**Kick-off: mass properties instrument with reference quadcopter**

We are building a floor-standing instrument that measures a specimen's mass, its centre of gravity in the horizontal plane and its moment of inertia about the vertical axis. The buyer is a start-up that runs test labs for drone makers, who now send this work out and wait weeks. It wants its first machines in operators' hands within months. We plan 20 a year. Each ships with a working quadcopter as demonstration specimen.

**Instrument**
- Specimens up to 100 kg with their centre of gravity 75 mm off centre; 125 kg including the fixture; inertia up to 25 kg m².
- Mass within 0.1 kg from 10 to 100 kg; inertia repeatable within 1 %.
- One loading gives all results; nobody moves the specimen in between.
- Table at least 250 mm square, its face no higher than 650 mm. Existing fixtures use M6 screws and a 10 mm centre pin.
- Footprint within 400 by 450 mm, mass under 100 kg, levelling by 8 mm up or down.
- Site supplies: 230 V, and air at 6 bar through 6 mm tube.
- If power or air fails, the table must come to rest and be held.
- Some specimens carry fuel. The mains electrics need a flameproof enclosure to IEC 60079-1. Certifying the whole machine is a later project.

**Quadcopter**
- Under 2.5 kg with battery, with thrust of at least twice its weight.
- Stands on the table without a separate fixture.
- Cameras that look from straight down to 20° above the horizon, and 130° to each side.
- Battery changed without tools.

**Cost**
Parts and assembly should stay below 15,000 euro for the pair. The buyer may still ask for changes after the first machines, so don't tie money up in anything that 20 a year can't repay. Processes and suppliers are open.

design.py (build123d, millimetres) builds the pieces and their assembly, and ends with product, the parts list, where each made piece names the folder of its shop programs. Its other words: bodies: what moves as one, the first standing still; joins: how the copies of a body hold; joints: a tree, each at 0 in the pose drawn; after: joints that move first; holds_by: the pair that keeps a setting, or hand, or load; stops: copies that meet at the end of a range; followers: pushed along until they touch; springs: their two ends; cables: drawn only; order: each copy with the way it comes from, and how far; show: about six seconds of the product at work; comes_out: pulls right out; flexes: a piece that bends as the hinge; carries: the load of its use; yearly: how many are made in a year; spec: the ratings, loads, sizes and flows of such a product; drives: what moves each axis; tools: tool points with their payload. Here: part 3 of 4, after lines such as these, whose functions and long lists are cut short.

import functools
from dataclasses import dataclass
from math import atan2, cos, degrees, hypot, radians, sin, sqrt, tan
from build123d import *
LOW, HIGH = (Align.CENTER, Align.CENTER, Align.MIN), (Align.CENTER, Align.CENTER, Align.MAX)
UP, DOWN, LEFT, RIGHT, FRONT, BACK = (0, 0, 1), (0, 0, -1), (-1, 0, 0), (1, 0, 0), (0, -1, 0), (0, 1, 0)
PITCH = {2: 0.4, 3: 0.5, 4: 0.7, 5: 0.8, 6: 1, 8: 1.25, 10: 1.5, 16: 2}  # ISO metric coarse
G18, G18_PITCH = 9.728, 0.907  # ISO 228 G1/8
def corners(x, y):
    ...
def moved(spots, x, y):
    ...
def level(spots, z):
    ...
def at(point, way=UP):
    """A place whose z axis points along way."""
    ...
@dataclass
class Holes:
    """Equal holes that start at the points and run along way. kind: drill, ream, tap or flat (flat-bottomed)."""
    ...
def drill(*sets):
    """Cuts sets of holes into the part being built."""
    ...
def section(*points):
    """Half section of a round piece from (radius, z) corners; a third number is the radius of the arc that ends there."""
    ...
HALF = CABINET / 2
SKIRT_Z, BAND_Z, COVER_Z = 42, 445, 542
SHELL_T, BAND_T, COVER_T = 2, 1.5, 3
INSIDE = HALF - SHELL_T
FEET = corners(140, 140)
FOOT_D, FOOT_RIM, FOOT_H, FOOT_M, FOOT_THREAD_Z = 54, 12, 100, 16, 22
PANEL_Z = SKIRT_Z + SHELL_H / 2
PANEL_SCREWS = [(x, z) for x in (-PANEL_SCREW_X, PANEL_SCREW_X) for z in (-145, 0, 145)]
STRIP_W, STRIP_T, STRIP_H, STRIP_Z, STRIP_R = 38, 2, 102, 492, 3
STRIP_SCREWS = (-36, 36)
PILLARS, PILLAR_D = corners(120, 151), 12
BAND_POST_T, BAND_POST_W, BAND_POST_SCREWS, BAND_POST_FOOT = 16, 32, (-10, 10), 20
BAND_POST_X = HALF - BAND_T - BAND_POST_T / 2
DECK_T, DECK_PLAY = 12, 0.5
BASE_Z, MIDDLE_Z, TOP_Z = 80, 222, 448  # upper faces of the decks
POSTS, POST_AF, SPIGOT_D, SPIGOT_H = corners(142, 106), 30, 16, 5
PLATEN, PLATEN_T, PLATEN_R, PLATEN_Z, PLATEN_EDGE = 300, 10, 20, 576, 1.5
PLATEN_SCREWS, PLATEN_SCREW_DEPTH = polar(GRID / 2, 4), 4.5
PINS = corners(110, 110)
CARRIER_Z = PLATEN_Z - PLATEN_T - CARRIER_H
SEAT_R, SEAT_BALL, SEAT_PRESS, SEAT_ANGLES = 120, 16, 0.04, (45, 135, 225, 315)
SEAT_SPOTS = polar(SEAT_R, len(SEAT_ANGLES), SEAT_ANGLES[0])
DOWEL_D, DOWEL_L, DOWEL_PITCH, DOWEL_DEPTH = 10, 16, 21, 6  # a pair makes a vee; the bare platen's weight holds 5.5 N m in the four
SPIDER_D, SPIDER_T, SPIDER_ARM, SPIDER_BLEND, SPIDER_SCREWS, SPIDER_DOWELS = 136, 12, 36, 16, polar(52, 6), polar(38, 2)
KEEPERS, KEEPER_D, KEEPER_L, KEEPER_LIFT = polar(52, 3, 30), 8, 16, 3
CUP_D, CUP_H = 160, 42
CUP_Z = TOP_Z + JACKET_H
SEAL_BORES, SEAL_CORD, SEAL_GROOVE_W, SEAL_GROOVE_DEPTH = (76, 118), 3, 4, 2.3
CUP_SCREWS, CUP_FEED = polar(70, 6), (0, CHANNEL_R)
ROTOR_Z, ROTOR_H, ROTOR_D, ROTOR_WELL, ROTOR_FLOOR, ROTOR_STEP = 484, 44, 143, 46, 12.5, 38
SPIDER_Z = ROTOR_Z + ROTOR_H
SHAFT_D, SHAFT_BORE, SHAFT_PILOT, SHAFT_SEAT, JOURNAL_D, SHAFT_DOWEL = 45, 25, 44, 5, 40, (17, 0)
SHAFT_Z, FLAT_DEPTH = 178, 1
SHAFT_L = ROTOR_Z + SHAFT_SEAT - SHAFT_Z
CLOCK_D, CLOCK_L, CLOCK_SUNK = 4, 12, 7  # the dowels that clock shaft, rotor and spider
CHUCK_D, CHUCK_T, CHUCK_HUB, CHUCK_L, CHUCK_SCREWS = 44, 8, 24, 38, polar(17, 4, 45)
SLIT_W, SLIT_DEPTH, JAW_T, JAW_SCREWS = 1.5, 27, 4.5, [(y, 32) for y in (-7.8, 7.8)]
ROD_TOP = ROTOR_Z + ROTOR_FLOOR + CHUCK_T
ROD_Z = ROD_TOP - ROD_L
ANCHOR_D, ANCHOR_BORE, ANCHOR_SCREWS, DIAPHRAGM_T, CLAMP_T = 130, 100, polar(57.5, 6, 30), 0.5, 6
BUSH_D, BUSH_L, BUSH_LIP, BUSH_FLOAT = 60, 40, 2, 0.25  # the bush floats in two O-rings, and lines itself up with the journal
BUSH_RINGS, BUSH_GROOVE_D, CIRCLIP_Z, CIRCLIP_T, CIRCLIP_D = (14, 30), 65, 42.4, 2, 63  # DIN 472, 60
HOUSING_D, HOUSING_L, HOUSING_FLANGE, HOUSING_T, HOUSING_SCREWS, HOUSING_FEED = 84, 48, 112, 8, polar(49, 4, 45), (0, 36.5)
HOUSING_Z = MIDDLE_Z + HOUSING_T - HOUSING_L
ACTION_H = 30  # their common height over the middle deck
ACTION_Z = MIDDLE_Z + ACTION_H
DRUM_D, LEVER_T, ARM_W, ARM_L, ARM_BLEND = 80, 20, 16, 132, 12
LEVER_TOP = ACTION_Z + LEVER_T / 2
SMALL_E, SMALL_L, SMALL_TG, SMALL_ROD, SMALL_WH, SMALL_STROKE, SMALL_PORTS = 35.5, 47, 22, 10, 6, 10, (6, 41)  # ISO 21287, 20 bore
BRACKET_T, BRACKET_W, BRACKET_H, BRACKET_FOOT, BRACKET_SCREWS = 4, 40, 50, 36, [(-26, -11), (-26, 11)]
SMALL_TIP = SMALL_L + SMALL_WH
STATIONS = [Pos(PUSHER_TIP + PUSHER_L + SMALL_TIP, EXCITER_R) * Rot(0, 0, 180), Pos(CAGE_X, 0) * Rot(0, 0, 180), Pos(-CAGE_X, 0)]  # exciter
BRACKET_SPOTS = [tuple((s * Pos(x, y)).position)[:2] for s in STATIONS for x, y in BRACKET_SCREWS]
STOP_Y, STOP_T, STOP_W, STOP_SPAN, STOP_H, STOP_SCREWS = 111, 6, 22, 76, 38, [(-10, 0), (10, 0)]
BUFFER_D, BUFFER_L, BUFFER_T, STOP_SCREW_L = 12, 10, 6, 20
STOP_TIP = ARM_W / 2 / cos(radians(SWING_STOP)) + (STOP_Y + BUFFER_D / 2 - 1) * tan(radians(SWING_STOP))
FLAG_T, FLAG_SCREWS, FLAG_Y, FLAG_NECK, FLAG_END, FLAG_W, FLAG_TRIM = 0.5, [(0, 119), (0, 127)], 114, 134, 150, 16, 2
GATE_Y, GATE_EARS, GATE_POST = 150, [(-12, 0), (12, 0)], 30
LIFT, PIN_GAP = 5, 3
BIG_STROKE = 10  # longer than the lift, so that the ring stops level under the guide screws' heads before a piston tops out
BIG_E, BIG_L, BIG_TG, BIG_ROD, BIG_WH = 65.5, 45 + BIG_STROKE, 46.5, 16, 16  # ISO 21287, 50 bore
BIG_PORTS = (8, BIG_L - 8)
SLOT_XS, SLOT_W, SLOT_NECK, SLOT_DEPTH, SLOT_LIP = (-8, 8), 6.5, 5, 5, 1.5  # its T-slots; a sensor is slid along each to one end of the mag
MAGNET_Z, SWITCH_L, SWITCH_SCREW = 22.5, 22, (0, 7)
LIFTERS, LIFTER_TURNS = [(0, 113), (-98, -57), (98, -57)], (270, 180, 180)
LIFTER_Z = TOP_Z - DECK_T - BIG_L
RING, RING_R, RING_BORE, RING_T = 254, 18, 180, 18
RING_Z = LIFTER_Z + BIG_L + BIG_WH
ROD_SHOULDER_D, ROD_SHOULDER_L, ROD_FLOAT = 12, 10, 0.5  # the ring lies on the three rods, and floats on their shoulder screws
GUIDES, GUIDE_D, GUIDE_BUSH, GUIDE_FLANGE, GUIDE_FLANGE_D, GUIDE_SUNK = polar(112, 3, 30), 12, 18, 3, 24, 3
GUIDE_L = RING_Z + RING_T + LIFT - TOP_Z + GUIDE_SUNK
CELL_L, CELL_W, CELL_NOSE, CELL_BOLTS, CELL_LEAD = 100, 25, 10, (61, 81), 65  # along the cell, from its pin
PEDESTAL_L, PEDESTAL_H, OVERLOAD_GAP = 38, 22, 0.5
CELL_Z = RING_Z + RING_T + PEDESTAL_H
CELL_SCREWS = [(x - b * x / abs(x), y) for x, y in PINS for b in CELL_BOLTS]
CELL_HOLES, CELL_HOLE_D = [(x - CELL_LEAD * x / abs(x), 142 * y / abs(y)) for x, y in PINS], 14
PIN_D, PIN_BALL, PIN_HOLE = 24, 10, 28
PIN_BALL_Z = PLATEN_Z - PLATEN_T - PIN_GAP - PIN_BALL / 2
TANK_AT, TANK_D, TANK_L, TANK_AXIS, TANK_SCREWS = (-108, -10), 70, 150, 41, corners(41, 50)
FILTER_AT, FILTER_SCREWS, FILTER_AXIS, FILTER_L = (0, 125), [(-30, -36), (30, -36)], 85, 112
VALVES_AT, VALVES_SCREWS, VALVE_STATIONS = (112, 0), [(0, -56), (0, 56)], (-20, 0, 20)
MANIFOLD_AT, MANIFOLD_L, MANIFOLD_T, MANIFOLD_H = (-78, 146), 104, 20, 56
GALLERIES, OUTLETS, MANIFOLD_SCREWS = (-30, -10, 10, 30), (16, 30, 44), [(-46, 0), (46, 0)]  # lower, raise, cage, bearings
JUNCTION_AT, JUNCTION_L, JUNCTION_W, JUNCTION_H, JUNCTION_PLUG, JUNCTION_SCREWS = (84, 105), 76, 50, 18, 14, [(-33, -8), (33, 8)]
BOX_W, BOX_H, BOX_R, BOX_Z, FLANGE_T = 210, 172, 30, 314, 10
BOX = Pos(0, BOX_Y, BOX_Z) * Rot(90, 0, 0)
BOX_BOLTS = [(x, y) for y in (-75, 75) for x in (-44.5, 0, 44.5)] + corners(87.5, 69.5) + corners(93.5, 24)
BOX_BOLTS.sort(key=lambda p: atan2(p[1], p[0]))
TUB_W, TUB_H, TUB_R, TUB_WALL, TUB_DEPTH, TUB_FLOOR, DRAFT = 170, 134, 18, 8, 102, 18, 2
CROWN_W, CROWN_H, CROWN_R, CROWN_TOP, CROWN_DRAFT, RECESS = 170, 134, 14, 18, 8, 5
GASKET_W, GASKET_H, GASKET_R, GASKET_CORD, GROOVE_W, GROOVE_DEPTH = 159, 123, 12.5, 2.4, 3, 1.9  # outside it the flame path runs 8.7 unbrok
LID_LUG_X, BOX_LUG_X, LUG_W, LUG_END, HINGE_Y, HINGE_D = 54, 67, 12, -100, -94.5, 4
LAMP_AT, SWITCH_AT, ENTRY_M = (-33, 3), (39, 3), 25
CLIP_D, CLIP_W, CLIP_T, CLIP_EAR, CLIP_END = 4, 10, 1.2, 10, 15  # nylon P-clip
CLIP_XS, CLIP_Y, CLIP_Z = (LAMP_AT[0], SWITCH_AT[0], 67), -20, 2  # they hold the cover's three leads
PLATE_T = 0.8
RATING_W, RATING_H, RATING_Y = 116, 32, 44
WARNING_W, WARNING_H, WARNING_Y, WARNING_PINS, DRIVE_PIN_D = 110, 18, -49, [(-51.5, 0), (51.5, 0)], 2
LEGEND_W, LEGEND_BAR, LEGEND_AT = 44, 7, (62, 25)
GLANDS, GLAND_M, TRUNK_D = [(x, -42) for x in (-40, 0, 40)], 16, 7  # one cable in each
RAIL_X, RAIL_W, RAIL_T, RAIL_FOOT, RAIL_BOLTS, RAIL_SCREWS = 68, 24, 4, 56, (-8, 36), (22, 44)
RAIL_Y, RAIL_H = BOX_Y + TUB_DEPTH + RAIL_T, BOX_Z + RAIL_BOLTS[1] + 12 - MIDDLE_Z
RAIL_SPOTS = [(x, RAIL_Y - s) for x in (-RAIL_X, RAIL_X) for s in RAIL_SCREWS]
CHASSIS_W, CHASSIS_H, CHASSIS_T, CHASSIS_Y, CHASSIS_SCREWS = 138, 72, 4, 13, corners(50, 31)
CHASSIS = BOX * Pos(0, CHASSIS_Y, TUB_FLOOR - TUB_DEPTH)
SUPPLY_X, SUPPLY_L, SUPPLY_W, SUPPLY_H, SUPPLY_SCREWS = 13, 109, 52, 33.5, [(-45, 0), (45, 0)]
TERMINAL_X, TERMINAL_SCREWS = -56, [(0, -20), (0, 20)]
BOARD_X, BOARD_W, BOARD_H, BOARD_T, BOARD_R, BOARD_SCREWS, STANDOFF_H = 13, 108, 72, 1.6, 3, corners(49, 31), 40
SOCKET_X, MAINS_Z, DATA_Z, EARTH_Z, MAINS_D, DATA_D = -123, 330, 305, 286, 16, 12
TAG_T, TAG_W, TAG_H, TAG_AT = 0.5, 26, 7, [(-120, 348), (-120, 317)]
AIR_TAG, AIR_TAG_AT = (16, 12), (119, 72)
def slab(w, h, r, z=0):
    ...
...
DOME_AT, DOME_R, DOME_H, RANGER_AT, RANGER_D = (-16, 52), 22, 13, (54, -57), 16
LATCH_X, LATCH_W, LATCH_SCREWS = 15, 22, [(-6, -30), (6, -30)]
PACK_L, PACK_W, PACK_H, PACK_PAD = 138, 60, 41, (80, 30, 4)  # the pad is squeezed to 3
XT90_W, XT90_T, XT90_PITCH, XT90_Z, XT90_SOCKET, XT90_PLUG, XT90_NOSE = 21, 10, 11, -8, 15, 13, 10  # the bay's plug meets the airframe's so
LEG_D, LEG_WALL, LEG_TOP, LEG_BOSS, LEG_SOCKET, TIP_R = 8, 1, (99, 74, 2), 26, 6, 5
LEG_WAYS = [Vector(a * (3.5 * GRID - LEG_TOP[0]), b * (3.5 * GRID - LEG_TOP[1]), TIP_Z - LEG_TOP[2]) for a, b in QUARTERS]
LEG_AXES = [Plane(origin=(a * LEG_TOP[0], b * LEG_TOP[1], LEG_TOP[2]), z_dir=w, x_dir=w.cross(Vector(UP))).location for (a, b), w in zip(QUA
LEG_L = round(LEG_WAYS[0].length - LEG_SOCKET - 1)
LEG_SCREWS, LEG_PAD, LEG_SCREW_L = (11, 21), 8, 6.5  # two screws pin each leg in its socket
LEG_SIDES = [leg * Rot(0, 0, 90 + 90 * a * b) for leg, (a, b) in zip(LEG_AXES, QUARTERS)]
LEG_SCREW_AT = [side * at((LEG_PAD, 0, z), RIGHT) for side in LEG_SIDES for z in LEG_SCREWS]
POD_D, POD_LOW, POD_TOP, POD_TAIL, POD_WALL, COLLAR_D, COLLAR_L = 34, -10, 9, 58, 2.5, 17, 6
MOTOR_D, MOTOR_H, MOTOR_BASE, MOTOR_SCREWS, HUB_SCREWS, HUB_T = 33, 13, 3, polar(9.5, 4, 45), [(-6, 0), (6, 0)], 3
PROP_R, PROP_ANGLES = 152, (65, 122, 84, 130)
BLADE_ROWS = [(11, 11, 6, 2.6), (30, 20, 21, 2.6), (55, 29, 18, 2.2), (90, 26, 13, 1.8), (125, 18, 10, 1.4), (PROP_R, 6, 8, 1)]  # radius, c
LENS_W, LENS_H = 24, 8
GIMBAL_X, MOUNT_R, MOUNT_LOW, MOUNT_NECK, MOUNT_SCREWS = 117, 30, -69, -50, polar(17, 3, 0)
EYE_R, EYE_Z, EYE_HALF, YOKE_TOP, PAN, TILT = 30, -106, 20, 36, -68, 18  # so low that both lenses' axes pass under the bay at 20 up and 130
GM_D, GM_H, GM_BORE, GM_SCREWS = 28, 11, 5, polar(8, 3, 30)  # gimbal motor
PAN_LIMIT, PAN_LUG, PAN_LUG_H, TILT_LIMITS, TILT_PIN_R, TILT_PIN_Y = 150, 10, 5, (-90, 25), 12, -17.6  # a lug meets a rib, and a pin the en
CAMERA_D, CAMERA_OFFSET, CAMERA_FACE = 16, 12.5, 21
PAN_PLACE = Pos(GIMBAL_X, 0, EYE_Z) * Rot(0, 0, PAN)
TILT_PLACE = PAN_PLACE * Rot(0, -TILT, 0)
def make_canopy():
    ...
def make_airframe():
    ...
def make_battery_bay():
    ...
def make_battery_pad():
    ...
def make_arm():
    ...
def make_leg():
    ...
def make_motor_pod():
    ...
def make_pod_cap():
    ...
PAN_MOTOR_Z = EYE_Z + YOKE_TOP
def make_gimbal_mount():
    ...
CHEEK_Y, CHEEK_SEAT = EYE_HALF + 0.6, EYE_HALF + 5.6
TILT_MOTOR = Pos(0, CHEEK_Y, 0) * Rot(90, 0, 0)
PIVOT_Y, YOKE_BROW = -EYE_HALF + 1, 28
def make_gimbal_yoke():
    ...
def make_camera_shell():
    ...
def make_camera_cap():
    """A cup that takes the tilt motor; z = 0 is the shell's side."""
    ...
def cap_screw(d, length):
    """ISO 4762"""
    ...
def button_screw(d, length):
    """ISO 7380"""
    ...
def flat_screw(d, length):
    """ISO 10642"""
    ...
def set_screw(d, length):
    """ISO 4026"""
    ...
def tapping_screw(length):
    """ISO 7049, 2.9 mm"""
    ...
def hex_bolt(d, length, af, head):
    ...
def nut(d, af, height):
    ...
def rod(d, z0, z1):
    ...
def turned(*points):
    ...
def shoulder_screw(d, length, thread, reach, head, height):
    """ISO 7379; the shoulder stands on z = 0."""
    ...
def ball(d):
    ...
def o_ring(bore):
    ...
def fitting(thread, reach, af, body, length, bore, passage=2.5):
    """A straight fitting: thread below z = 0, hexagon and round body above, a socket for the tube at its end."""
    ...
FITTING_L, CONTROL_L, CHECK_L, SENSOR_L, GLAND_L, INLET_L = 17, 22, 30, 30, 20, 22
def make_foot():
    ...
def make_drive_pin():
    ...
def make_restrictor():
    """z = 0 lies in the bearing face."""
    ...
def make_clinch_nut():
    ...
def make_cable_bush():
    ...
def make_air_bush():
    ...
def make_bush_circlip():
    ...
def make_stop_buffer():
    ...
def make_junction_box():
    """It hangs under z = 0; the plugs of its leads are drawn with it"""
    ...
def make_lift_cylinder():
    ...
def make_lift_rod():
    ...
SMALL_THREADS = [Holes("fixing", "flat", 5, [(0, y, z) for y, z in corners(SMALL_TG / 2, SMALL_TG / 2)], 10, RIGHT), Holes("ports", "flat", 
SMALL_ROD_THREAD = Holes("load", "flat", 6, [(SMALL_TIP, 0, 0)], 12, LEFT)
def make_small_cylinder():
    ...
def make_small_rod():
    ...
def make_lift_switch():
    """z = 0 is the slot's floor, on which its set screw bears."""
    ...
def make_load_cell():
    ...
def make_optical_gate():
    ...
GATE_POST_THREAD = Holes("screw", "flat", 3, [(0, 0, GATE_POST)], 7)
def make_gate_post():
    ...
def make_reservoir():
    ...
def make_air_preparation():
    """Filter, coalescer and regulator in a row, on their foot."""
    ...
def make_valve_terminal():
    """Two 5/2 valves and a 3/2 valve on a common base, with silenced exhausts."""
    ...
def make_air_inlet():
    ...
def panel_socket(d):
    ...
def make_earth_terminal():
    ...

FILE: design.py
def make_gland():
    with BuildPart() as gland:
        extrude(hexagon(20), amount=6)
        revolve(section((0, -12), (GLAND_M / 2, -12), (GLAND_M / 2, 0), (9, 6), (9, GLAND_L - 4), (6.5, GLAND_L, -4.5), (0, GLAND_L)), Axis.Z)
        Cylinder(TRUNK_D / 2 + 0.1, 3 * GLAND_L, mode=Mode.SUBTRACT)
    return gland.part


def make_cover_seal():
    with BuildPart() as seal:
        with BuildSketch(Plane.YZ):
            with Locations((GASKET_H / 2, 0)):
                Circle(GASKET_CORD / 2)
        sweep(path=slab(GASKET_W, GASKET_H, GASKET_R).wire())
    return seal.part


def make_cable_clip():
    r = CLIP_D / 2 + CLIP_T
    with BuildPart() as clip:
        with BuildSketch(Plane.XZ):
            Rectangle(CLIP_END, 2 * CLIP_T, align=Align.MIN)
            with Locations((0, r)):
                Circle(r)
                Circle(CLIP_D / 2, mode=Mode.SUBTRACT)
        extrude(amount=CLIP_W / 2, both=True)
        fillet(clip.edges().filter_by(Axis.Z).group_by(Axis.X)[-1], 4)
        drill(Holes("fixing", "drill", 4.4, [(CLIP_EAR, 0, 2 * CLIP_T)], 2 * CLIP_T))
    return clip.part


ENTRY_L, ENTRY_BODY = 15, 32


def make_lamp_body():
    return turned((0, -ENTRY_BODY), (10.5, -ENTRY_BODY), (10.5, -ENTRY_L), (ENTRY_M / 2, -ENTRY_L), (ENTRY_M / 2, 0), (14.5, 0), (14.5, 3), (0, 3))


def make_lamp_lens():
    return turned((0, 3), (13.5, 3), (13.5, 10), (11.5, 12, -2.2), (0, 14.5, -28))


def make_isolator():
    return turned((0, -ENTRY_BODY), (11, -ENTRY_BODY), (11, -ENTRY_L), (ENTRY_M / 2, -ENTRY_L), (ENTRY_M / 2, 0), (14.5, 0), (14.5, 4), (11, 5), (11, 9), (4.05, 9), (4.05, -ENTRY_L), (0, -ENTRY_L))


def make_isolator_handle():
    with BuildPart() as handle:
        with BuildSketch(Plane.XY.offset(13)) as blade:
            Polygon((0, 16), (-5, 8), (-4.5, -23), (4.5, -23), (5, 8), align=None)
            fillet(blade.vertices(), 2)
        extrude(amount=11)
        chamfer(handle.edges().group_by(Axis.Z)[-1], 1)
        with BuildSketch(Plane.XY.offset(13)):
            with Locations((0, -14)):
                SlotOverall(8, 3, rotation=90)  # for a padlock
        extrude(amount=11, mode=Mode.SUBTRACT)
        revolve(section((0, -ENTRY_L), (4, -ENTRY_L), (4, 9.1), (9, 9.1), (8, 17), (0, 17)), Axis.Z)
    return handle.part


SUPPLY_THREADS = Holes("fixing", "flat", 3, level(SUPPLY_SCREWS, 0), 6, UP)


def make_power_supply():
    with BuildPart() as supply:
        extrude(slab(SUPPLY_L, SUPPLY_W, 2), amount=12)
        extrude(slab(SUPPLY_L - 22, SUPPLY_W, 2), amount=SUPPLY_H)
        drill(SUPPLY_THREADS)
    return supply.part


TERMINAL_H = 24


def make_terminal_block():
    with BuildPart() as block:
        Box(18, 48, 3, align=LOW)
        Box(18, 30, TERMINAL_H, align=LOW)
        drill(Holes("fixing", "drill", 3.2, level(TERMINAL_SCREWS, 3), 3))
    return block.part


MOTOR_THREADS = Holes("fixing", "flat", 3, level(MOTOR_SCREWS, 0), 4.5, UP)
BELL_THREADS = Holes("propeller", "flat", 3, level(HUB_SCREWS, MOTOR_H), 3.7)


def make_motor_stator():
    with BuildPart() as stator:
        revolve(section((2.03, 0), (MOTOR_D / 2 - 1, 0), (MOTOR_D / 2 - 1, MOTOR_BASE - 1), (14, MOTOR_BASE), (14, MOTOR_H - 3.8), (2.03, MOTOR_H - 3.8)), Axis.Z)
        with Locations((0, 0, 5)), PolarLocations(11, 12):
            Box(8, 1, MOTOR_H, align=LOW, mode=Mode.SUBTRACT)  # between the coils
        drill(MOTOR_THREADS)
    return stator.part


def make_motor_bell():
    r, top = MOTOR_D / 2, MOTOR_H
    with BuildPart() as bell:
        revolve(section((0, 0.5), (2, 0.5), (2, top - 3.7), (14.3, top - 3.5), (14.3, MOTOR_BASE + 0.4), (r, MOTOR_BASE + 0.4), (r, top - 4.5), (r - 0.5, top - 4), (r, top - 3.5), (r, top - 1.5), (r - 1.5, top), (2, top), (2, top + HUB_T), (0, top + HUB_T)), Axis.Z)
        with BuildSketch(Plane.XY.offset(top)):
            with PolarLocations(11.5, 6, 30):
                RectangleRounded(4, 8, 1.5)
        extrude(amount=-3.7, mode=Mode.SUBTRACT)
        drill(BELL_THREADS)
    return bell.part

def propeller(hand):
    """hand is 1 for one that turns anticlockwise, seen from above."""
    with BuildPart() as blade:
        for radius, chord, angle, thickness in BLADE_ROWS:
            with BuildSketch(Plane.YZ.offset(radius)):
                middle = Vector(-hand * 0.12 * (chord - BLADE_ROWS[0][1]), HUB_T / 2 + 0.25 + min(radius - BLADE_ROWS[0][0], 20) * 0.08)
                nose, back, tail, belly = (middle + Vector(hand * u * chord, v * thickness).rotate(Axis.Z, hand * angle) for u, v in ((0.5, 0), (0, 0.6), (-0.5, 0), (0, -0.4)))
                with BuildLine():
                    ThreePointArc(nose, back, tail)
                    ThreePointArc(tail, belly, nose)
                make_face()
        loft()
    with BuildPart() as prop:
        with BuildSketch():
            SlotOverall(30, 15)
        extrude(amount=HUB_T)
        with PolarLocations(0, 2):
            add(blade.part)
        drill(Holes("fixing", "drill", 3.2, level(HUB_SCREWS, HUB_T), HUB_T), Holes("shaft", "drill", 4.1, [(0, 0, HUB_T)], HUB_T))
    return prop.part


def make_navigation_lamp():
    with BuildPart() as lamp:
        with BuildSketch(Plane.YZ):
            RectangleRounded(LENS_W, LENS_H, 3)
        extrude(amount=POD_D)
        add(turned((POD_D / 2, -LENS_H), (POD_D / 2 + 1.3, -LENS_H), (POD_D / 2 + 1.3, LENS_H), (POD_D / 2, LENS_H)), mode=Mode.INTERSECT)
        with BuildSketch(Plane.XY.offset(1 - LENS_H / 2)):
            with Locations((POD_D / 2 - 2, 0)):
                Rectangle(10, LENS_W - 6)
            Circle(POD_D / 2 + 0.5, mode=Mode.INTERSECT)
        extrude(amount=LENS_H - 2)
    return lamp.part


MODULE_T = 1.6


def module(side, parts, height):
    with BuildPart() as unit:
        extrude(slab(side, side, 4), amount=MODULE_T)
        Box(parts, side - 4, height, align=LOW)
        drill(Holes("fixing", "drill", 3.2, level(STACK_SCREWS, MODULE_T), MODULE_T))
    return unit.part


def make_battery():
    with BuildPart() as pack:
        Box(PACK_L, PACK_W, PACK_H, align=LOW)
        fillet(pack.edges().filter_by(Axis.X), 3)
    return pack.part


def make_battery_connector():
    """The XT90's half on the airframe; z = 0 is its mouth."""
    with BuildPart() as socket:
        Box(XT90_T, XT90_W, XT90_SOCKET, align=LOW)
        chamfer(socket.edges().filter_by(Axis.Z).group_by(Axis.Y)[-1], 1.5)
        Box(XT90_T - 2, XT90_W - 3, XT90_NOSE, align=LOW, mode=Mode.SUBTRACT)
    return socket.part


def make_battery_plug():
    with BuildPart() as plug:
        Box(XT90_T, XT90_W, XT90_PLUG, align=HIGH)
        chamfer(plug.edges().filter_by(Axis.Z).group_by(Axis.Y)[-1], 1.5)
        Box(XT90_T - 2.1, XT90_W - 3.1, XT90_NOSE, align=LOW)
    return plug.part


def make_gnss_antenna():
    with BuildPart() as antenna:
        extrude(slab(16, 13, 3), amount=30)
        fillet(antenna.edges().group_by(Axis.Z)[-1], 2)
        Cylinder(3.1, 10, align=HIGH)
    return antenna.part


RADIO_L = 52


def make_radio_antenna():
    with BuildPart() as antenna:
        with BuildSketch():
            with Locations((-2, 0)):
                RectangleRounded(17, 11, 3)
            Circle(LEG_D / 2 + GLUE, mode=Mode.SUBTRACT)
        extrude(amount=RADIO_L)
    return antenna.part


def make_range_finder():
    return turned((0, -12), (RANGER_D / 2 - 1, -12), (RANGER_D / 2, -11), (RANGER_D / 2, 0), (RANGER_D / 2 - 2, 0), (RANGER_D / 2 - 2, 4), (0, 4))


def make_leg_tip():
    seat = LEG_SOCKET + LEG_L - LEG_WAYS[0].length
    return turned((LEG_D / 2 + 0.02, -9), (TIP_R, -9), (TIP_R, 0), (0, TIP_R, -TIP_R), (0, seat), (LEG_D / 2 + 0.02, seat))


def make_bay_latch():
    """y points away from the bay; the loop hangs on the airframe's keeper."""
    with BuildPart() as latch:
        with BuildSketch(Plane.XZ):
            with Locations((0, -24)):
                RectangleRounded(LATCH_W, 26, 2)
            with Locations((-5, -39), (5, -39)):
                Rectangle(2, 6)
            with Locations(*LATCH_SCREWS):
                Circle(1.6, mode=Mode.SUBTRACT)
        extrude(amount=-3)
        with Locations((0, 5, -18)):
            Box(LATCH_W - 4, 4, 14)
        with BuildSketch(Plane.XZ.offset(-3.8)):
            with Locations((0, -9)):
                RectangleRounded(LATCH_W - 2, 12, 2)
            with Locations((0, -8.5)):
                Rectangle(12.6, 5, mode=Mode.SUBTRACT)
        extrude(amount=-2.6)
    return latch.part


GM_STATOR_THREADS = Holes("fixing", "flat", 2, level(GM_SCREWS, 0), 3.6, UP)
GM_ROTOR_THREADS = Holes("load", "flat", 2, level(GM_SCREWS, GM_H), 3.6)


def make_gimbal_stator():
    with BuildPart() as stator:
        revolve(section((3.53, 0), (GM_D / 2, 0), (GM_D / 2, 2), (11.5, 2), (11.5, GM_H - 4.1), (3.53, GM_H - 4.1)), Axis.Z)
        drill(GM_STATOR_THREADS)
    return stator.part


def make_gimbal_rotor():
    with BuildPart() as rotor:
        revolve(section((GM_BORE / 2, 0.5), (3.5, 0.5), (3.5, GM_H - 4), (11.8, GM_H - 4), (11.8, 2.4), (GM_D / 2, 2.4), (GM_D / 2, GM_H), (GM_BORE / 2, GM_H)), Axis.Z)
        drill(GM_ROTOR_THREADS)
    return rotor.part


def make_camera():
    r = CAMERA_D / 2
    return turned((0, -13), (r, -13), (r, 1), (r - 1.5, 1), (r - 2.5, -0.5), (0, 1, -11))


# ================================================================ places
def on(places, piece):
    return [place * piece for place in places]


def standing(points, way=UP, frame=Location()):
    return [frame * at(p, way) for p in points]


def sunk(holes, d, frame):
    """Where countersunk screws of size d come to rest."""
    return [frame * at(p, tuple(-v for v in holes.way)) * Pos(0, 0, 1.12 * d - holes.sink / 2) for p in holes.points]


BASE, MIDDLE, TOP, PLATEN_AT = Pos(0, 0, BASE_Z), Pos(0, 0, MIDDLE_Z), Pos(0, 0, TOP_Z), Pos(0, 0, PLATEN_Z - PLATEN_T)
WASHER_T, LOCK_WASHER_T = 4, 0.7
POST_ENDS = standing(level(POSTS, BASE_Z - DECK_T), DOWN) + standing(level(POSTS, TOP_Z))
CYLINDERS = [MIDDLE * s * Pos(0, 0, ACTION_H) for s in STATIONS]
ROD_ENDS = [c * at((SMALL_TIP, 0, 0), RIGHT) for c in CYLINDERS]
SMALL_PORT = [[c * Pos(x, 0, SMALL_E / 2) for x in SMALL_PORTS] for c in CYLINDERS]
LIFTER_AT = [Pos(x, y, LIFTER_Z) * Rot(0, 0, a) for (x, y), a in zip(LIFTERS, LIFTER_TURNS)]
LIFTER_PORTS = [c * at((0, -BIG_E / 2, z), FRONT) for z in BIG_PORTS for c in LIFTER_AT]
LIFT_SWITCHES = [LIFTER_AT[0] * at((x, BIG_E / 2 - SLOT_DEPTH, MAGNET_Z + z), BACK) * Rot(0, 0, 180) for x, z in zip(SLOT_XS[::-1], (0, LIFT))]
CELLS = [Pos(x, y, CELL_Z) * Rot(0, 0, 180 * (x > 0)) for x, y in PINS]
JET_AT = [Pos(0, 0, CUP_Z) * at(p, w) for p, w in zip(JET_MOUTHS, JET_WAYS)]
HOUSING, SPIDER, RETAINER = Pos(0, 0, HOUSING_Z), Pos(0, 0, SPIDER_Z), Pos(0, 0, CUP_Z + CUP_H)
STOPS = [at((s * STOP_TIP, STOP_Y, ACTION_Z), (s, 0, 0)) for s in (-1, 1)]
JUNCTION = TOP * Pos(*JUNCTION_AT, -DECK_T)
MANIFOLD = MIDDLE * Pos(*MANIFOLD_AT)
MANIFOLD_OUT = standing(MANIFOLD_PORTS, FRONT, MANIFOLD)
MANIFOLD_IN = standing([(x, 0, 0) for x in GALLERIES], DOWN, MANIFOLD)
CUP_PORT, BUSH_PORT = at((*CUP_FEED, TOP_Z), DOWN), at((*HOUSING_FEED, HOUSING_Z), DOWN)
TANK, FILTER, VALVES = BASE * Pos(*TANK_AT), BASE * Pos(*FILTER_AT), BASE * Pos(*VALVES_AT)
TANK_OUT, TANK_IN = (TANK * at((0, s * TANK_L / 2, TANK_AXIS), (0, s, 0)) for s in (-1, 1))
GATE = MIDDLE * Pos(0, GATE_Y, GATE_POST)
MAINS, DATA, EARTH, AIR = (at((x, -HALF, z), FRONT) for x, z, _ in SHELL_FRONT_HOLES)
BEHIND = Pos(0, 0, -SHELL_T) * Rot(180, 0, 0)
STRIPS = [Pos(s * HALF, 0, STRIP_Z) * Rot(0, 0, 90 * s) * Rot(90, 0, 0) for s in (1, -1)]
PANEL = Pos(0, HALF + SHELL_T, PANEL_Z) * Rot(90, 0, 0)
CROWN = BOX * Pos(0, 0, CROWN_TOP)
CLIPS = [BOX * Pos(x, CLIP_Y, CLIP_Z) * Rot(0, 180, 0) for x in CLIP_XS]
GLAND_AT = standing(level(GLANDS, -TUB_DEPTH), DOWN, BOX)
BOARD = CHASSIS * Pos(BOARD_X, 0, STANDOFF_H)
MOTORS = [DRONE * pod * Pos(0, 0, POD_TOP) for pod in PODS]
BELLS = [Pos(m.position) * Rot(0, 0, a) for m, a in zip(MOTORS, PROP_ANGLES)]
LATCHES = [DRONE * Pos(LATCH_X, s * BAY_HALF) * Rot(0, 0, 90 - 90 * s) for s in (-1, 1)]
MOUNT, YOKE, EYE = DRONE * Pos(GIMBAL_X, 0), DRONE * PAN_PLACE, DRONE * TILT_PLACE
GIMBAL_STATORS = [MOUNT * Pos(0, 0, PAN_MOTOR_Z + GM_H) * Rot(0, 180, 0), YOKE * TILT_MOTOR]
GIMBAL_ROTORS = [YOKE * Pos(0, 0, YOKE_TOP + GM_H) * Rot(0, 180, 0), EYE * TILT_MOTOR]
PIVOT = at((0, PIVOT_Y, 0), BACK)

if __name__ == "__main__":
    assembly = Compound(children=[
        BASE * make_base_deck(),  # Base deck-1
        MIDDLE * make_middle_deck(),  # Middle deck-1
        TOP * make_top_deck(),  # Top deck-1
        *on(standing(level(POSTS, BASE_Z)), make_lower_post()),  # Lower post
        *on(standing(level(POSTS, MIDDLE_Z)), make_upper_post()),  # Upper post
        *on(standing(level(POSTS, MIDDLE_Z - DECK_T / 2 + 25)), rod(10, -50, 0)),  # Post stud
        *on(POST_ENDS, tube(28, 10.5, WASHER_T)),  # Post washer
        *on([p * Pos(0, 0, WASHER_T) for p in POST_ENDS], cap_screw(10, 30)),  # Post screw
        *on(standing(level(FEET, 0)), make_foot()),  # Foot
        *on(standing(level(FEET, BASE_Z - DECK_T), DOWN), make_foot_nut()),  # Foot nut
        Pos(0, 0, SKIRT_Z) * make_shell(),  # Shell-1
        *on(standing(SHELL_SCREWS, BACK), button_screw(4, 10)),  # Shell screw
        *on(standing([(x, INSIDE, PANEL_Z + z) for x, z in PANEL_SCREWS], FRONT), make_clinch_nut()),  # Clinch nut
        PANEL * make_rear_panel(),  # Rear panel-1
        *on(standing(level(PANEL_SCREWS, 0), DOWN, PANEL), button_screw(4, 6)),  # Panel screw
        *on([Pos(0, 0, BAND_Z) * Rot(0, 0, a) for a in (0, 180)], make_band_half()),  # Band half
        *on([TOP * Rot(0, 0, a) * Pos(BAND_POST_X, 0) for a in (0, 180)], make_band_post()),  # Band post
        *on(STRIPS, make_seam_strip()),  # Seam strip
        *on([s * Pos(0, z, STRIP_T) for s in STRIPS for z in STRIP_SCREWS], button_screw(4, 12)),  # Strip screw
        *on(standing(level(PILLARS, TOP_Z)), make_cover_pillar()),  # Cover pillar
        *on(standing(level(PILLARS, TOP_Z - DECK_T), DOWN), cap_screw(4, 20)),  # Pillar screw
        *on(standing(level(corners(BAND_POST_X, BAND_POST_SCREWS[1]), TOP_Z + BAND_POST_FOOT)), cap_screw(4, 30)),  # Band post screw
        Pos(0, 0, COVER_Z) * make_top_cover(),  # Top cover-1
        *on(sunk(COVER_HOLES[0], 4, Pos(0, 0, COVER_Z)), flat_screw(4, 12)),  # Cover screw
        PLATEN_AT * make_platen(),  # Platen-1
        *on(standing(level(PINS, 0), UP, PLATEN_AT), make_anvil()),  # Anvil
        *on(standing(level(PLATEN_SCREWS, PLATEN_Z - PLATEN_SCREW_DEPTH)), cap_screw(4, 12)),  # Platen screw
        Pos(0, 0, CARRIER_Z) * make_carrier(),  # Carrier-1
        *on(standing(level(SEAT_SPOTS, SEAT_BALL_Z)), ball(SEAT_BALL)),  # Seat ball
        *on([Pos(0, 0, DOWEL_Z) * p * at((-DOWEL_L / 2, 0, 0), RIGHT) for p in DOWEL_PLACES], rod(DOWEL_D, 0, DOWEL_L)),  # Vee dowel
        *on(standing(level(KEEPERS, SPIDER_T), UP, SPIDER), shoulder_screw(KEEPER_D, KEEPER_L, 6, 11, 13, 5.5)),  # Keeper
        SPIDER * make_seat_spider(),  # Seat spider-1
        *on(standing(level(SEAT_SPOTS, SEAT_POST_Z)), make_seat_post()),  # Seat post
        *on(standing(level(SPIDER_SCREWS, SPIDER_T - SPIDER_SINK), UP, SPIDER), cap_screw(6, 16)),  # Spider screw
        *on(standing([(*SHAFT_DOWEL, SHAFT_Z + SHAFT_L - CLOCK_SUNK), *level(SPIDER_DOWELS, SPIDER_Z - CLOCK_SUNK)]), rod(CLOCK_D, 0, CLOCK_L)),  # Clocking dowel
        RETAINER * make_rotor_retainer(),  # Rotor retainer-1
        *on(sunk(RETAINER_HOLES[0], 4, RETAINER), flat_screw(4, 20)),  # Retainer screw
        Pos(0, 0, ROTOR_Z) * make_rotor(),  # Rotor-1
        Pos(0, 0, CUP_Z) * make_bearing_cup(),  # Bearing cup-1
        *on(JET_AT, make_restrictor()),  # Restrictor
        TOP * make_air_jacket(),  # Air jacket-1
        Pos(0, 0, CUP_Z - SEAL_GROOVE_DEPTH / 2) * o_ring(SEAL_BORES[0]),  # Inner seal-1
        Pos(0, 0, CUP_Z - SEAL_GROOVE_DEPTH / 2) * o_ring(SEAL_BORES[1]),  # Outer seal-1
        *on(standing(level(CUP_SCREWS, TOP_Z - DECK_T), DOWN), cap_screw(6, 50)),  # Cup screw
        Pos(0, 0, SHAFT_Z) * make_shaft(),  # Shaft-1
        *on(standing(level(CHUCK_SCREWS, ROD_TOP)), cap_screw(5, 25)),  # Shaft screw
        Pos(0, 0, ROD_Z) * make_torsion_rod(),  # Torsion rod-1
        Pos(0, 0, ROD_TOP) * Rot(180, 0, 0) * make_rod_flange(),  # Rod flange-1
        Pos(0, 0, ROD_Z) * make_rod_chuck(),  # Rod chuck-1
        *on(standing([(JAW_T, y, ROD_Z + z) for y, z in JAW_SCREWS], RIGHT), cap_screw(3, 12)),  # Jaw screw
        *on(standing(level(CHUCK_SCREWS, ROD_Z + CHUCK_T)), cap_screw(5, 16)),  # Chuck screw
        Pos(0, 0, ROD_Z - DIAPHRAGM_T) * make_diaphragm(),  # Diaphragm-1
        Pos(0, 0, ROD_Z) * make_diaphragm_ring(),  # Diaphragm ring-1
        Pos(0, 0, ROD_Z - DIAPHRAGM_T - CLAMP_T) * make_chuck_plate(),  # Chuck plate-1
        BASE * make_anchor_drum(),  # Anchor drum-1
        *on(standing(level(ANCHOR_SCREWS, ROD_Z + CLAMP_T)), cap_screw(6, 65)),  # Anchor screw
        HOUSING * make_bush_housing(),  # Bush housing-1
        HOUSING * Pos(0, 0, BUSH_LIP) * make_air_bush(),  # Air bush-1
        *on([HOUSING * Pos(0, 0, z) for z in BUSH_RINGS], o_ring(BUSH_GROOVE_D - 2 * SEAL_CORD)),  # Bush seal
        HOUSING * Pos(0, 0, CIRCLIP_Z) * make_bush_circlip(),  # Bush circlip-1
        *on(standing(level(HOUSING_SCREWS, MIDDLE_Z + HOUSING_T) + level(RAIL_SPOTS, MIDDLE_Z + RAIL_T)), cap_screw(6, 16)),  # Deck screw
        Pos(0, 0, LEVER_TOP - LEVER_T) * make_lever(),  # Lever-1
        at((0, FLAT_DEPTH - JOURNAL_D / 2 - 20, ACTION_Z), FRONT) * set_screw(8, 20),  # Lever set screw-1
        Pos(0, 0, LEVER_TOP) * make_flag(),  # Flag-1
        *on(standing(level(FLAG_SCREWS, LEVER_TOP + FLAG_T)) + standing(level(GATE_EARS, 3), UP, GATE), cap_screw(3, 8)),  # Gate screw
        GATE * make_optical_gate(),  # Optical gate-1
        *on(standing(level(GATE_EARS, -GATE_POST), UP, GATE), make_gate_post()),  # Gate post
        MIDDLE * Pos(0, STOP_Y) * make_stop_bracket(),  # Stop bracket-1
        *on(STOPS, make_stop_buffer()),  # Stop buffer
        *on([s * Pos(0, 0, BUFFER_T + STOP_SCREW_L) for s in STOPS], set_screw(6, STOP_SCREW_L)),  # Stop screw
        *on([at((s * STOP_SPAN / 2, STOP_Y, ACTION_Z), (s, 0, 0)) for s in (-1, 1)], nut(6, 10, 5.2)),  # Stop nut
        *on([MIDDLE * s for s in STATIONS], make_cylinder_bracket()),  # Cylinder bracket
        *on(standing(level(BRACKET_SPOTS, MIDDLE_Z + BRACKET_T) + level(moved(STOP_SCREWS, 0, STOP_Y), MIDDLE_Z + STOP_T)), cap_screw(5, 12)),  # Bracket screw
        *on([MIDDLE * s * at((-BRACKET_T, y, z), LEFT) for s in STATIONS for y, z in BRACKET_FACE_HOLES], cap_screw(5, 12)),  # Cylinder screw
        *on(CYLINDERS, make_small_cylinder()),  # Small cylinder
        *on(CYLINDERS, make_small_rod()),  # Small cylinder rod
        ROD_ENDS[0] * make_pusher(),  # Pusher-1
        *on(ROD_ENDS[1:], make_cage_shoe()),  # Cage shoe
        *on([e * Pos(0, 0, -SMALL_WH) for e in ROD_ENDS[1:]], make_cage_spring()),  # Cage spring
        *on(LIFTER_AT, make_lift_cylinder()),  # Lift cylinder
        *on(LIFTER_AT, make_lift_rod()),  # Lift cylinder rod
        *on(sunk(TOP_HOLES[1], 8, TOP), flat_screw(8, 25)),  # Lift cylinder screw
        *on(LIFT_SWITCHES, make_lift_switch()),  # Lift switch
        *on([s * Pos(*SWITCH_SCREW, SLOT_DEPTH) for s in LIFT_SWITCHES], set_screw(3, SLOT_DEPTH)),  # Lift switch screw
        JUNCTION * make_junction_box(),  # Junction box-1
        *on(standing(level(JUNCTION_SCREWS, -JUNCTION_H), DOWN, JUNCTION), cap_screw(4, 25)),  # Junction screw
        Pos(0, 0, RING_Z) * make_lift_ring(),  # Lift ring-1
        *on(standing(level(LIFTERS, RING_Z)), shoulder_screw(ROD_SHOULDER_D, ROD_SHOULDER_L, 10, 16, 18, 9)),  # Ring screw
        *on(standing(level(GUIDES, RING_Z + RING_T)), make_guide_bush()),  # Guide bush
        *on(standing(level(GUIDES, TOP_Z - GUIDE_SUNK)), shoulder_screw(GUIDE_D, GUIDE_L, 10, 16, 18, 9)),  # Guide post
        *on([c * Pos(sum(CELL_BOLTS) / 2, 0, -PEDESTAL_H) for c in CELLS], make_cell_pedestal()),  # Cell pedestal
        *on(CELLS, make_load_cell()),  # Load cell
        *on(standing(level(CELL_SCREWS, CELL_Z + CELL_W)), cap_screw(8, 60)),  # Cell screw
        *on(standing(level(PINS, CELL_Z + CELL_W)), make_cell_pin()),  # Cell pin
        *on(standing(level(PINS, PIN_BALL_Z)), ball(PIN_BALL)),  # Pin ball
        *on(standing(level(PINS, CELL_Z - OVERLOAD_GAP - 5.3)), hex_bolt(8, 30, 13, 5.3)),  # Overload stop
        *on(standing(level(PINS, RING_Z + RING_T)), nut(8, 13, 6.8)),  # Overload nut
        *on(standing(level(CELL_HOLES, TOP_Z)), make_cable_bush()),  # Cable bush
        TANK * make_reservoir(),  # Reservoir-1
        FILTER * make_air_preparation(),  # Air preparation set-1
        VALVES * make_valve_terminal(),  # Valve terminal-1
        *on(standing(level(TANK_SCREWS, 3), UP, TANK) + standing(level(FILTER_SCREWS, 3), UP, FILTER) + standing(level(VALVES_SCREWS, 4), UP, VALVES), cap_screw(5, 12)),  # Service screw
        TANK_IN * fitting(G18, 6, 14, 13, CHECK_L, 6, 4),  # Check valve-1
        TANK_OUT * fitting(G18, 6, 13, 10, FITTING_L, 4),  # Reservoir fitting-1
        MANIFOLD * make_manifold(),  # Manifold-1
        *on(standing(level(MANIFOLD_SCREWS, -DECK_T), DOWN, MANIFOLD), cap_screw(5, 20)),  # Manifold screw
        *on(MANIFOLD_IN, fitting(6, 5, 10, 9, FITTING_L, 4)),  # Manifold inlet
        *on([*MANIFOLD_OUT[:-1], SMALL_PORT[0][0], SMALL_PORT[1][1], SMALL_PORT[2][1], BUSH_PORT, CUP_PORT], fitting(5, 4, 8, 8, FITTING_L, 4)),  # Tube fitting
        SMALL_PORT[0][1] * fitting(5, 4, 9, 9, FITTING_L, 4),  # Exciter throttle-1
        MANIFOLD_OUT[-1] * fitting(5, 4, 14, 14, SENSOR_L, 0),  # Pressure switch-1
        *on([SMALL_PORT[1][0], SMALL_PORT[2][0]], fitting(5, 4, 8, 7, 10, 0)),  # Silencer
        *on(LIFTER_PORTS, fitting(G18, 6, 13, 12, CONTROL_L, 4)),  # Flow control
        AIR * make_air_inlet(),  # Air inlet-1
        MAINS * panel_socket(MAINS_D),  # Mains socket-1
        DATA * panel_socket(DATA_D),  # Data socket-1
        EARTH * make_earth_terminal(),  # Earth terminal-1
        MAINS * BEHIND * nut(MAINS_D, 19, 3),  # Mains socket nut-1
        *on([DATA * BEHIND, AIR * BEHIND], nut(DATA_D, 15, 3)),  # Panel nut
        EARTH * BEHIND * tube(11, 6.4, LOCK_WASHER_T),  # Earth washer-1
        EARTH * BEHIND * Pos(0, 0, LOCK_WASHER_T) * nut(6, 10, 5.2),  # Earth nut-1
        *on(standing([(x, -HALF, z) for x, z in TAG_AT], FRONT), make_socket_tag()),  # Socket tag
        at((AIR_TAG_AT[0], -HALF, AIR_TAG_AT[1]), FRONT) * make_air_tag(),  # Air tag-1
        BOX * make_control_box(),  # Control box-1
        BOX * make_box_cover(),  # Box cover-1
        BOX * Pos(0, 0, GROOVE_DEPTH / 2) * make_cover_seal(),  # Cover seal-1
        *on(standing(level(BOX_BOLTS, FLANGE_T - SPOT_DEPTH), UP, BOX), button_screw(6, COVER_BOLT_L)),  # Cover bolt
        *on([BOX * at((s * (BOX_LUG_X + LUG_W / 2), HINGE_Y, -FLANGE_T / 2), (-s, 0, 0)) for s in (-1, 1)], rod(HINGE_D, 0, 24)),  # Hinge pin
        *on([Pos(x, RAIL_Y, MIDDLE_Z) * Rot(0, 0, 90) for x in (-RAIL_X, RAIL_X)], make_box_rail()),  # Box rail
        *on(standing([(x, RAIL_Y, MIDDLE_Z + z) for x in (-RAIL_X, RAIL_X) for z in RAIL_BOLT_Z], BACK), cap_screw(6, 12)),  # Box screw
        *on(GLAND_AT, make_gland()),  # Gland
        *on(CLIPS, make_cable_clip()),  # Cable clip
        *on([p * Pos(CLIP_EAR, 0, 2 * CLIP_T) for p in CLIPS], button_screw(4, 8)),  # Clip screw
        CROWN * Pos(*LAMP_AT) * make_lamp_body(),  # Lamp body-1
        CROWN * Pos(*LAMP_AT) * make_lamp_lens(),  # Lamp lens-1
        CROWN * Pos(*SWITCH_AT) * make_isolator(),  # Isolator-1
        CROWN * Pos(*SWITCH_AT) * make_isolator_handle(),  # Isolator handle-1

        CROWN * Pos(0, RATING_Y) * make_rating_plate(),  # Rating plate-1
        CROWN * Pos(0, WARNING_Y) * make_warning_plate(),  # Warning plate-1
        *on(standing(level(moved(WARNING_PINS, 0, WARNING_Y), PLATE_T), UP, CROWN), make_drive_pin()),  # Drive pin
        CROWN * Pos(*LEGEND_AT) * make_switch_legend(),  # Switch legend-1
        CHASSIS * make_mounting_plate(),  # Mounting plate-1
        *on(standing(level(CHASSIS_SCREWS, CHASSIS_T), UP, CHASSIS), button_screw(4, 10)),  # Plate screw
        CHASSIS * Pos(SUPPLY_X, 0, CHASSIS_T) * make_power_supply(),  # Power supply-1
        *on(sunk(CHASSIS_HOLES[3], 3, CHASSIS), flat_screw(3, 8)),  # Supply screw
        CHASSIS * Pos(TERMINAL_X, 0, CHASSIS_T) * make_terminal_block(),  # Terminal block-1
        *on(standing(level(moved(TERMINAL_SCREWS, TERMINAL_X, 0), CHASSIS_T + 3), UP, CHASSIS), button_screw(3, 6)),  # Terminal screw
        *on(standing(level(BOARD_SCREWS, -STANDOFF_H), UP, BOARD), tube(4.2, 3, STANDOFF_H)),  # Standoff
        BOARD * make_controller_board(),  # Controller board-1
        *on(standing(level(BOARD_SCREWS, BOARD_T), UP, BOARD), button_screw(3, 6)),  # Board screw
        DRONE * make_airframe(),  # Airframe-1
        DRONE * make_canopy(),  # Canopy-1
        DRONE * make_battery_bay(),  # Battery bay-1
        DRONE * Pos(0, 0, SKIN - BAY_H) * make_battery(),  # Battery-1
        DRONE * Pos(0, 0, -PACK_PAD[2]) * make_battery_pad(),  # Battery pad-1
        DRONE * Pos(*LEAD_HOLE, XT90_Z) * make_battery_connector(),  # Battery connector-1
        DRONE * Pos(*LEAD_HOLE, XT90_Z) * make_battery_plug(),  # Battery plug-1
        *on(LATCHES, make_bay_latch()),  # Bay latch
        *on(standing(level(CANOPY_POSTS, 0), DOWN, DRONE) + standing(level(MOUNT_SCREWS, FLOOR_T), UP, MOUNT) + [p * at((x, 3, z), BACK) for p in LATCHES for x, z in LATCH_SCREWS], tapping_screw(9.5)),  # Body screw
        DRONE * Pos(STACKS[0], 0, STACK_Z) * module(44, 22, 8),  # Speed controller-1
        DRONE * Pos(STACKS[1], 0, STACK_Z) * module(38, 20, 7),  # Flight controller-1
        *on(standing([(x + a, b, STACK_Z + MODULE_T) for x in STACKS for a, b in STACK_SCREWS], UP, DRONE), tapping_screw(9.5)),  # Stack screw
        DRONE * Pos(*GNSS_AT, GNSS_Z) * make_gnss_antenna(),  # GNSS antenna-1
        DRONE * LEG_AXES[0] * Pos(0, 0, LEG_BOSS + 0.5) * make_radio_antenna(),  # Radio antenna-1
        DRONE * Pos(*RANGER_AT, -BAY_H) * make_range_finder(),  # Range finder-1
        *on([DRONE * root for root in ARM_ROOTS], make_arm()),  # Arm
        *on([DRONE * leg * Pos(0, 0, LEG_SOCKET) for leg in LEG_SIDES], make_leg()),  # Leg
        *on([DRONE * p for p in LEG_SCREW_AT], tapping_screw(LEG_SCREW_L)),  # Leg screw
        *on([DRONE * leg * Pos(0, 0, LEG_WAYS[0].length) for leg in LEG_AXES], make_leg_tip()),  # Leg tip
        *on([DRONE * pod for pod in PODS], make_motor_pod()),  # Motor pod
        *on([DRONE * pod * Pos(0, 0, POD_LOW) for pod in PODS], make_pod_cap()),  # Pod cap
        *on([DRONE * pod for pod in PODS[:2]], make_navigation_lamp()),  # Red lamp
        *on([DRONE * pod for pod in PODS[2:]], make_navigation_lamp()),  # Green lamp
        *on(MOTORS, make_motor_stator()),  # Motor stator
        *on(BELLS, make_motor_bell()),  # Motor bell
        *on([m * at((x, y, -POD_WALL), DOWN) for m in MOTORS for x, y in MOTOR_SCREWS], button_screw(3, 6)),  # Motor screw
        *on([b * Pos(0, 0, MOTOR_H) for b in BELLS[::2]], propeller(1)),  # Propeller CCW
        *on([b * Pos(0, 0, MOTOR_H) for b in BELLS[1::2]], propeller(-1)),  # Propeller CW
        *on([b * Pos(x, y, MOTOR_H + HUB_T) for b in BELLS for x, y in HUB_SCREWS], cap_screw(3, 6)),  # Propeller screw
        MOUNT * make_gimbal_mount(),  # Gimbal mount-1
        YOKE * make_gimbal_yoke(),  # Gimbal yoke-1
        EYE * make_camera_shell(),  # Camera shell-1
        EYE * Pos(0, EYE_HALF, 0) * Rot(90, 0, 0) * make_camera_cap(),  # Camera cap-1
        *on(GIMBAL_STATORS, make_gimbal_stator()),  # Gimbal stator
        *on(GIMBAL_ROTORS, make_gimbal_rotor()),  # Gimbal rotor
        *on(standing(level(GM_SCREWS, -FLOOR_T), DOWN, GIMBAL_STATORS[0]), cap_screw(2, 6)),  # Pan stator screw
        *on(standing(level(GM_SCREWS, GM_H + 2), UP, GIMBAL_ROTORS[0]), cap_screw(2, 5)),  # Pan rotor screw
        *on(standing(level(GM_SCREWS, CHEEK_Y - CHEEK_SEAT), DOWN, GIMBAL_STATORS[1]), cap_screw(2, 8)),  # Tilt stator screw
        *on(standing(level(GM_SCREWS, GM_H + 1.4), UP, GIMBAL_ROTORS[1]), cap_screw(2, 4)),  # Tilt rotor screw
        EYE * PIVOT * turned((2.85, 0), *bar_outline(10, 0, 4, 0.3), (2.85, 4)),  # Pivot outer ring-1
        YOKE * PIVOT * tube(5.2, 3, 4),  # Pivot inner ring-1
        YOKE * PIVOT * Pos(0, 0, -10) * rod(3, 0, 14),  # Pivot pin-1
        YOKE * at((0, TILT_PIN_Y, TILT_PIN_R), FRONT) * rod(3, 0, 10),  # Tilt stop pin-1
        *on(standing([(CAMERA_FACE, 0, z) for z in (CAMERA_OFFSET, -CAMERA_OFFSET)], RIGHT, EYE), make_camera()),  # Camera
    ])


# ================================================================ product
def c(name, first=1, last=None):
    """Names of the copies first to last of a piece."""
    return [f"{name}-{k}" for k in range(first, (last or first) + 1)]


def n(name, count):
    return c(name, 1, count)


def made(name, material, finish, **more):
    return {name: {"folder": name.lower().replace(" ", "_"), "material": material, "finish": finish, **more}}


def bought(name, what, finish=None, material=None, grams=None, threads=None):
    entry = {"bought": what, "finish": finish, "material": material, "grams": grams, "threads": threads}
    return {name: {k: v for k, v in entry.items() if v}}


def female(*sets):
    return [{"male": False, "d": h.d, "pitch": h.lead, "from": list(p), "to": [a + h.depth * w for a, w in zip(p, h.way)]} for h in sets for p in h.points]


def male(d, z0, z1, pitch=None):
    return [{"male": True, "d": d, "pitch": pitch or PITCH[d], "from": [0, 0, z0], "to": [0, 0, z1]}]


def nut_thread(d, pitch, height):
    return female(Holes("thread", "flat", d, [(0, 0, height)], height, pitch=pitch))


def spot(place):
    return [round(v, 3) for v in place.position]


def way(place, axis=UP):
    return [round(v, 5) for v in (place * Pos(*axis)).position - place.position]


def put(copies, side=UP, travel=None):
    return {"put": copies, "from": list(side), "travel": travel or 80}


def group(name, steps, side=UP, travel=None):
    return [{"group": name, "steps": steps}, put(["@" + name], side, travel)]


def pairs(a, b, kind):
    return [[x, y, kind] for x, y in zip(a, b * len(a) if len(b) == 1 else b)]


STEEL, ALUMINIUM, SHEET_ALUMINIUM, STAINLESS, NYLON = "mild steel S235", "aluminium 6061-T6", "aluminium 5052-H32", "stainless steel 304", "PA12"
DARK, LIGHT, BOX_GREY, BLACK = "#1d2227 paint", "#d4d6da paint", "#a3a9b1 paint", "#16171a plastic"
LIFT_UNIT, SMALL_UNIT = f"compact air cylinder 50 x {BIG_STROKE}, ISO 21287, rod extended 8, inside thread M10", "low-speed compact air cylinder 20 x 10, ISO 21287, steady from 1 mm/s, inside thread M6"
LAMP_UNIT, SWITCH_UNIT = "flameproof signal lamp M25, LED, 24 V DC, green", "flameproof rotary isolator M25, 2-pole, 230 V 10 A, with detent"
MOTOR_UNIT, GIMBAL_UNIT = "brushless outrunner motor 2808, 700 KV, 16.8 V 18 A", "brushless gimbal motor 2204, hollow shaft, with magnetic encoder, 16.8 V 0.8 A"
SCREWS = {"ISO4762 M10x30": ["Post screw"], "ISO4762 M8x60": ["Cell screw"], "ISO4762 M6x65": ["Anchor screw"], "ISO4762 M6x50": ["Cup screw"], "ISO4762 M6x16": ["Deck screw", "Spider screw"],
          "ISO4762 M6x12": ["Box screw"], "ISO4762 M5x25": ["Shaft screw"], "ISO4762 M5x20": ["Manifold screw"], "ISO4762 M5x16": ["Chuck screw"], "ISO4762 M5x12": ["Bracket screw", "Cylinder screw", "Service screw"],
          "ISO4762 M4x30": ["Band post screw"], "ISO4762 M4x25": ["Junction screw"], "ISO4762 M4x20": ["Pillar screw"], "ISO4762 M3x8": ["Gate screw"], "ISO4762 M3x6": ["Propeller screw"], "ISO4762 M2x8": ["Tilt stator screw"], "ISO4762 M2x6": ["Pan stator screw"],
          "ISO4762 M2x5": ["Pan rotor screw"], "ISO4762 M2x4": ["Tilt rotor screw"], "ISO7380 M6x18": ["Cover bolt"], "ISO7380 M4x12": ["Strip screw"], "ISO7380 M4x10": ["Shell screw", "Plate screw"],
          "ISO7380 M4x8": ["Clip screw"], "ISO7380 M4x6": ["Panel screw"], "ISO7380 M3x6": ["Board screw", "Motor screw", "Terminal screw"], "ISO10642 M8x25": ["Lift cylinder screw"],
          "ISO4762 M4x12": ["Platen screw"], "ISO4762 M3x12": ["Jaw screw"], "ISO10642 M4x20": ["Retainer screw"], "ISO10642 M4x12": ["Cover screw"], "ISO10642 M3x8": ["Supply screw"], "ISO4026 M8x20": ["Lever set screw"], "ISO4026 M6x20": ["Stop screw"],
          "ISO4026 M3x5": ["Lift switch screw"], "ISO4017 M8x30": ["Overload stop"], "ISO4032 M8": ["Overload nut"], "ISO4032 M6": ["Stop nut", "Earth nut"], "ROD M10x50": ["Post stud"],
          "TAPPING 2.9x9.5": ["Body screw", "Stack screw"], "TAPPING 2.9x6.5": ["Leg screw"], "ISO2338 4x24": ["Hinge pin"], "ISO2338 4x12": ["Clocking dowel"], "ISO2338 3x14": ["Pivot pin"], "ISO2338 3x10": ["Tilt stop pin"], "BALL 16": ["Seat ball"], "BALL 10": ["Pin ball"],
          "ORING 59x3": ["Bush seal"], "ORING 76x3": ["Inner seal"], "ORING 118x3": ["Outer seal"], "STANDOFF M3x40": ["Standoff"], "CLINCH M4": ["Clinch nut"], "BEARING 623": ["Pivot outer ring", "Pivot inner ring"]}

PIECES = {
    **made("Base deck", STEEL, "zinc steel", threads=female(BASE_HOLES[1])), **made("Middle deck", STEEL, "zinc steel"), **made("Top deck", STEEL, "zinc steel"),
    **made("Lower post", STEEL, "zinc steel"), **made("Upper post", STEEL, "zinc steel"), **made("Foot nut", STEEL, "zinc steel", threads=female(FOOT_NUT_THREAD)),
    **made("Shell", "steel DC01", DARK), **made("Rear panel", "steel DC01", DARK), **made("Band half", "steel DC01", LIGHT), **made("Seam strip", STAINLESS, "stainless steel"),
    **made("Band post", ALUMINIUM, "aluminium"), **made("Cover pillar", ALUMINIUM, "aluminium"), **made("Top cover", SHEET_ALUMINIUM, DARK),
    **made("Platen", ALUMINIUM, "aluminium"), **made("Anvil", "bearing steel 100Cr6", "steel"), **made("Carrier", ALUMINIUM, "black anodised aluminium"),
    **made("Seat spider", ALUMINIUM, "black anodised aluminium"), **made("Seat post", "steel C45", "blackened steel"), **made("Rotor retainer", ALUMINIUM, "aluminium"), **made("Rod flange", "steel C45", "blackened steel"),
    **made("Rotor", ALUMINIUM, "grey anodised aluminium"), **made("Bearing cup", ALUMINIUM, "grey anodised aluminium"), **made("Air jacket", ALUMINIUM, "aluminium"),
    **made("Shaft", STAINLESS, "stainless steel"), **made("Bush housing", ALUMINIUM, "aluminium"), **made("Torsion rod", "alloy steel 42CrMo4", "steel"), **made("Rod chuck", "steel C45", "blackened steel"),
    **made("Diaphragm", "stainless spring steel 301", "stainless steel"), **made("Diaphragm ring", STEEL, "zinc steel"), **made("Chuck plate", STEEL, "zinc steel"), **made("Anchor drum", STEEL, "zinc steel"),
    **made("Lever", ALUMINIUM, "grey anodised aluminium"), **made("Flag", STAINLESS, "stainless steel"), **made("Stop bracket", STEEL, "zinc steel"), **made("Cylinder bracket", STEEL, "zinc steel"),
    **made("Pusher", "acetal (POM)", "white plastic", threads=male(6, -2, -STUD_L)), **made("Cage shoe", "steel C45", "blackened steel", threads=male(6, -2, -STUD_L)),
    **made("Cage spring", "spring steel", "steel"), **made("Guide bush", "phosphor bronze", "bronze"),
    **made("Lift ring", ALUMINIUM, "aluminium"), **made("Cell pedestal", ALUMINIUM, "aluminium"), **made("Cell pin", "steel C45", "blackened steel", threads=male(8, -2, -PIN_STUD)), **made("Manifold", ALUMINIUM, "aluminium"),
    **made("Control box", "aluminium A356", BOX_GREY), **made("Box cover", "aluminium A356", BOX_GREY), **made("Box rail", "structural steel S355", "zinc steel"), **made("Mounting plate", SHEET_ALUMINIUM, "aluminium"),
    **made("Controller board", "FR4", "green plastic"), **made("Rating plate", SHEET_ALUMINIUM, "black paint"), **made("Warning plate", SHEET_ALUMINIUM, "#b8352f paint"),
    **made("Switch legend", SHEET_ALUMINIUM, "black paint"), **made("Socket tag", SHEET_ALUMINIUM, "white paint"), **made("Air tag", SHEET_ALUMINIUM, "#c9b86a paint"),
    **made("Airframe", NYLON, BLACK), **made("Canopy", NYLON, "#85898d paint"), **made("Battery bay", NYLON, BLACK), **made("Arm", "aluminium 6063-T6", "black paint"), **made("Leg", "aluminium 6063-T6", "black paint"),
    **made("Battery pad", "foam", "black rubber"), **made("Motor pod", NYLON, BLACK), **made("Pod cap", NYLON, BLACK), **made("Gimbal mount", NYLON, BLACK), **made("Gimbal yoke", NYLON, BLACK), **made("Camera shell", NYLON, BLACK), **made("Camera cap", NYLON, BLACK),
    **{name: {"bought": what} for what, names in SCREWS.items() for name in names},
    **bought("Post washer", "hardened clamping washer M10, DIN 6340", "blackened steel", "steel", 16),
    **bought("Foot", "levelling foot M16 x 80, steel base 54, 800 kg", "chrome", "steel", 370, male(FOOT_M, FOOT_THREAD_Z, FOOT_H)),
    **bought("Vee dowel", "hardened dowel pin 10 x 16, ISO 8734", "steel", "steel", 10),
    **bought("Keeper", "shoulder screw 8 x 16, M6, ISO 7379", "blackened steel", "steel", 13, male(6, 0, -11)),
    **bought("Guide post", "shoulder screw 12 x 30, M10, ISO 7379", "blackened steel", "steel", 52, male(10, 0, -16)),
    **bought("Ring screw", "shoulder screw 12 x 10, M10, ISO 7379", "blackened steel", "steel", 34, male(10, 0, -16)),
    **bought("Stop buffer", "polyurethane bumper cap 12 x 10 for an M6 stop screw, 70 Shore A", "black rubber", "rubber", 1),
    **bought("Bush circlip", "internal circlip 60 x 2, DIN 472", "blackened steel", "spring steel", 11),
    **bought("Junction box", "passive junction box, ten M8 sockets and two multipole trunk sockets, 30 V, IP67", "black plastic", "PBT", 130),
    **bought("Cable bush", "nylon cable bush 11 x 14 x 13, flanged", "black plastic", "PA6", 1),
    **bought("Restrictor", "jewel orifice 0.3 mm, flush in the face of a brass holder 3 x 3", "brass", "brass", 0.14),
    **bought("Air bush", "porous graphite air bush 40 x 60 x 40, 5 bar", "dark grey plastic", "graphite", 130),
    **bought("Optical gate", "slotted optical switch, 5 mm gap, 5 V, logic output", "black plastic", "PC", 6),
    **bought("Gate post", "hexagon standoff M3 x 30, male and female", "nickel", "brass", 6, male(3, 0, -6) + female(GATE_POST_THREAD)),
    **bought("Small cylinder", SMALL_UNIT, "aluminium", "aluminium", 130, female(*SMALL_THREADS)), **bought("Small cylinder rod", SMALL_UNIT, "stainless steel", "stainless steel", 23, female(SMALL_ROD_THREAD)),
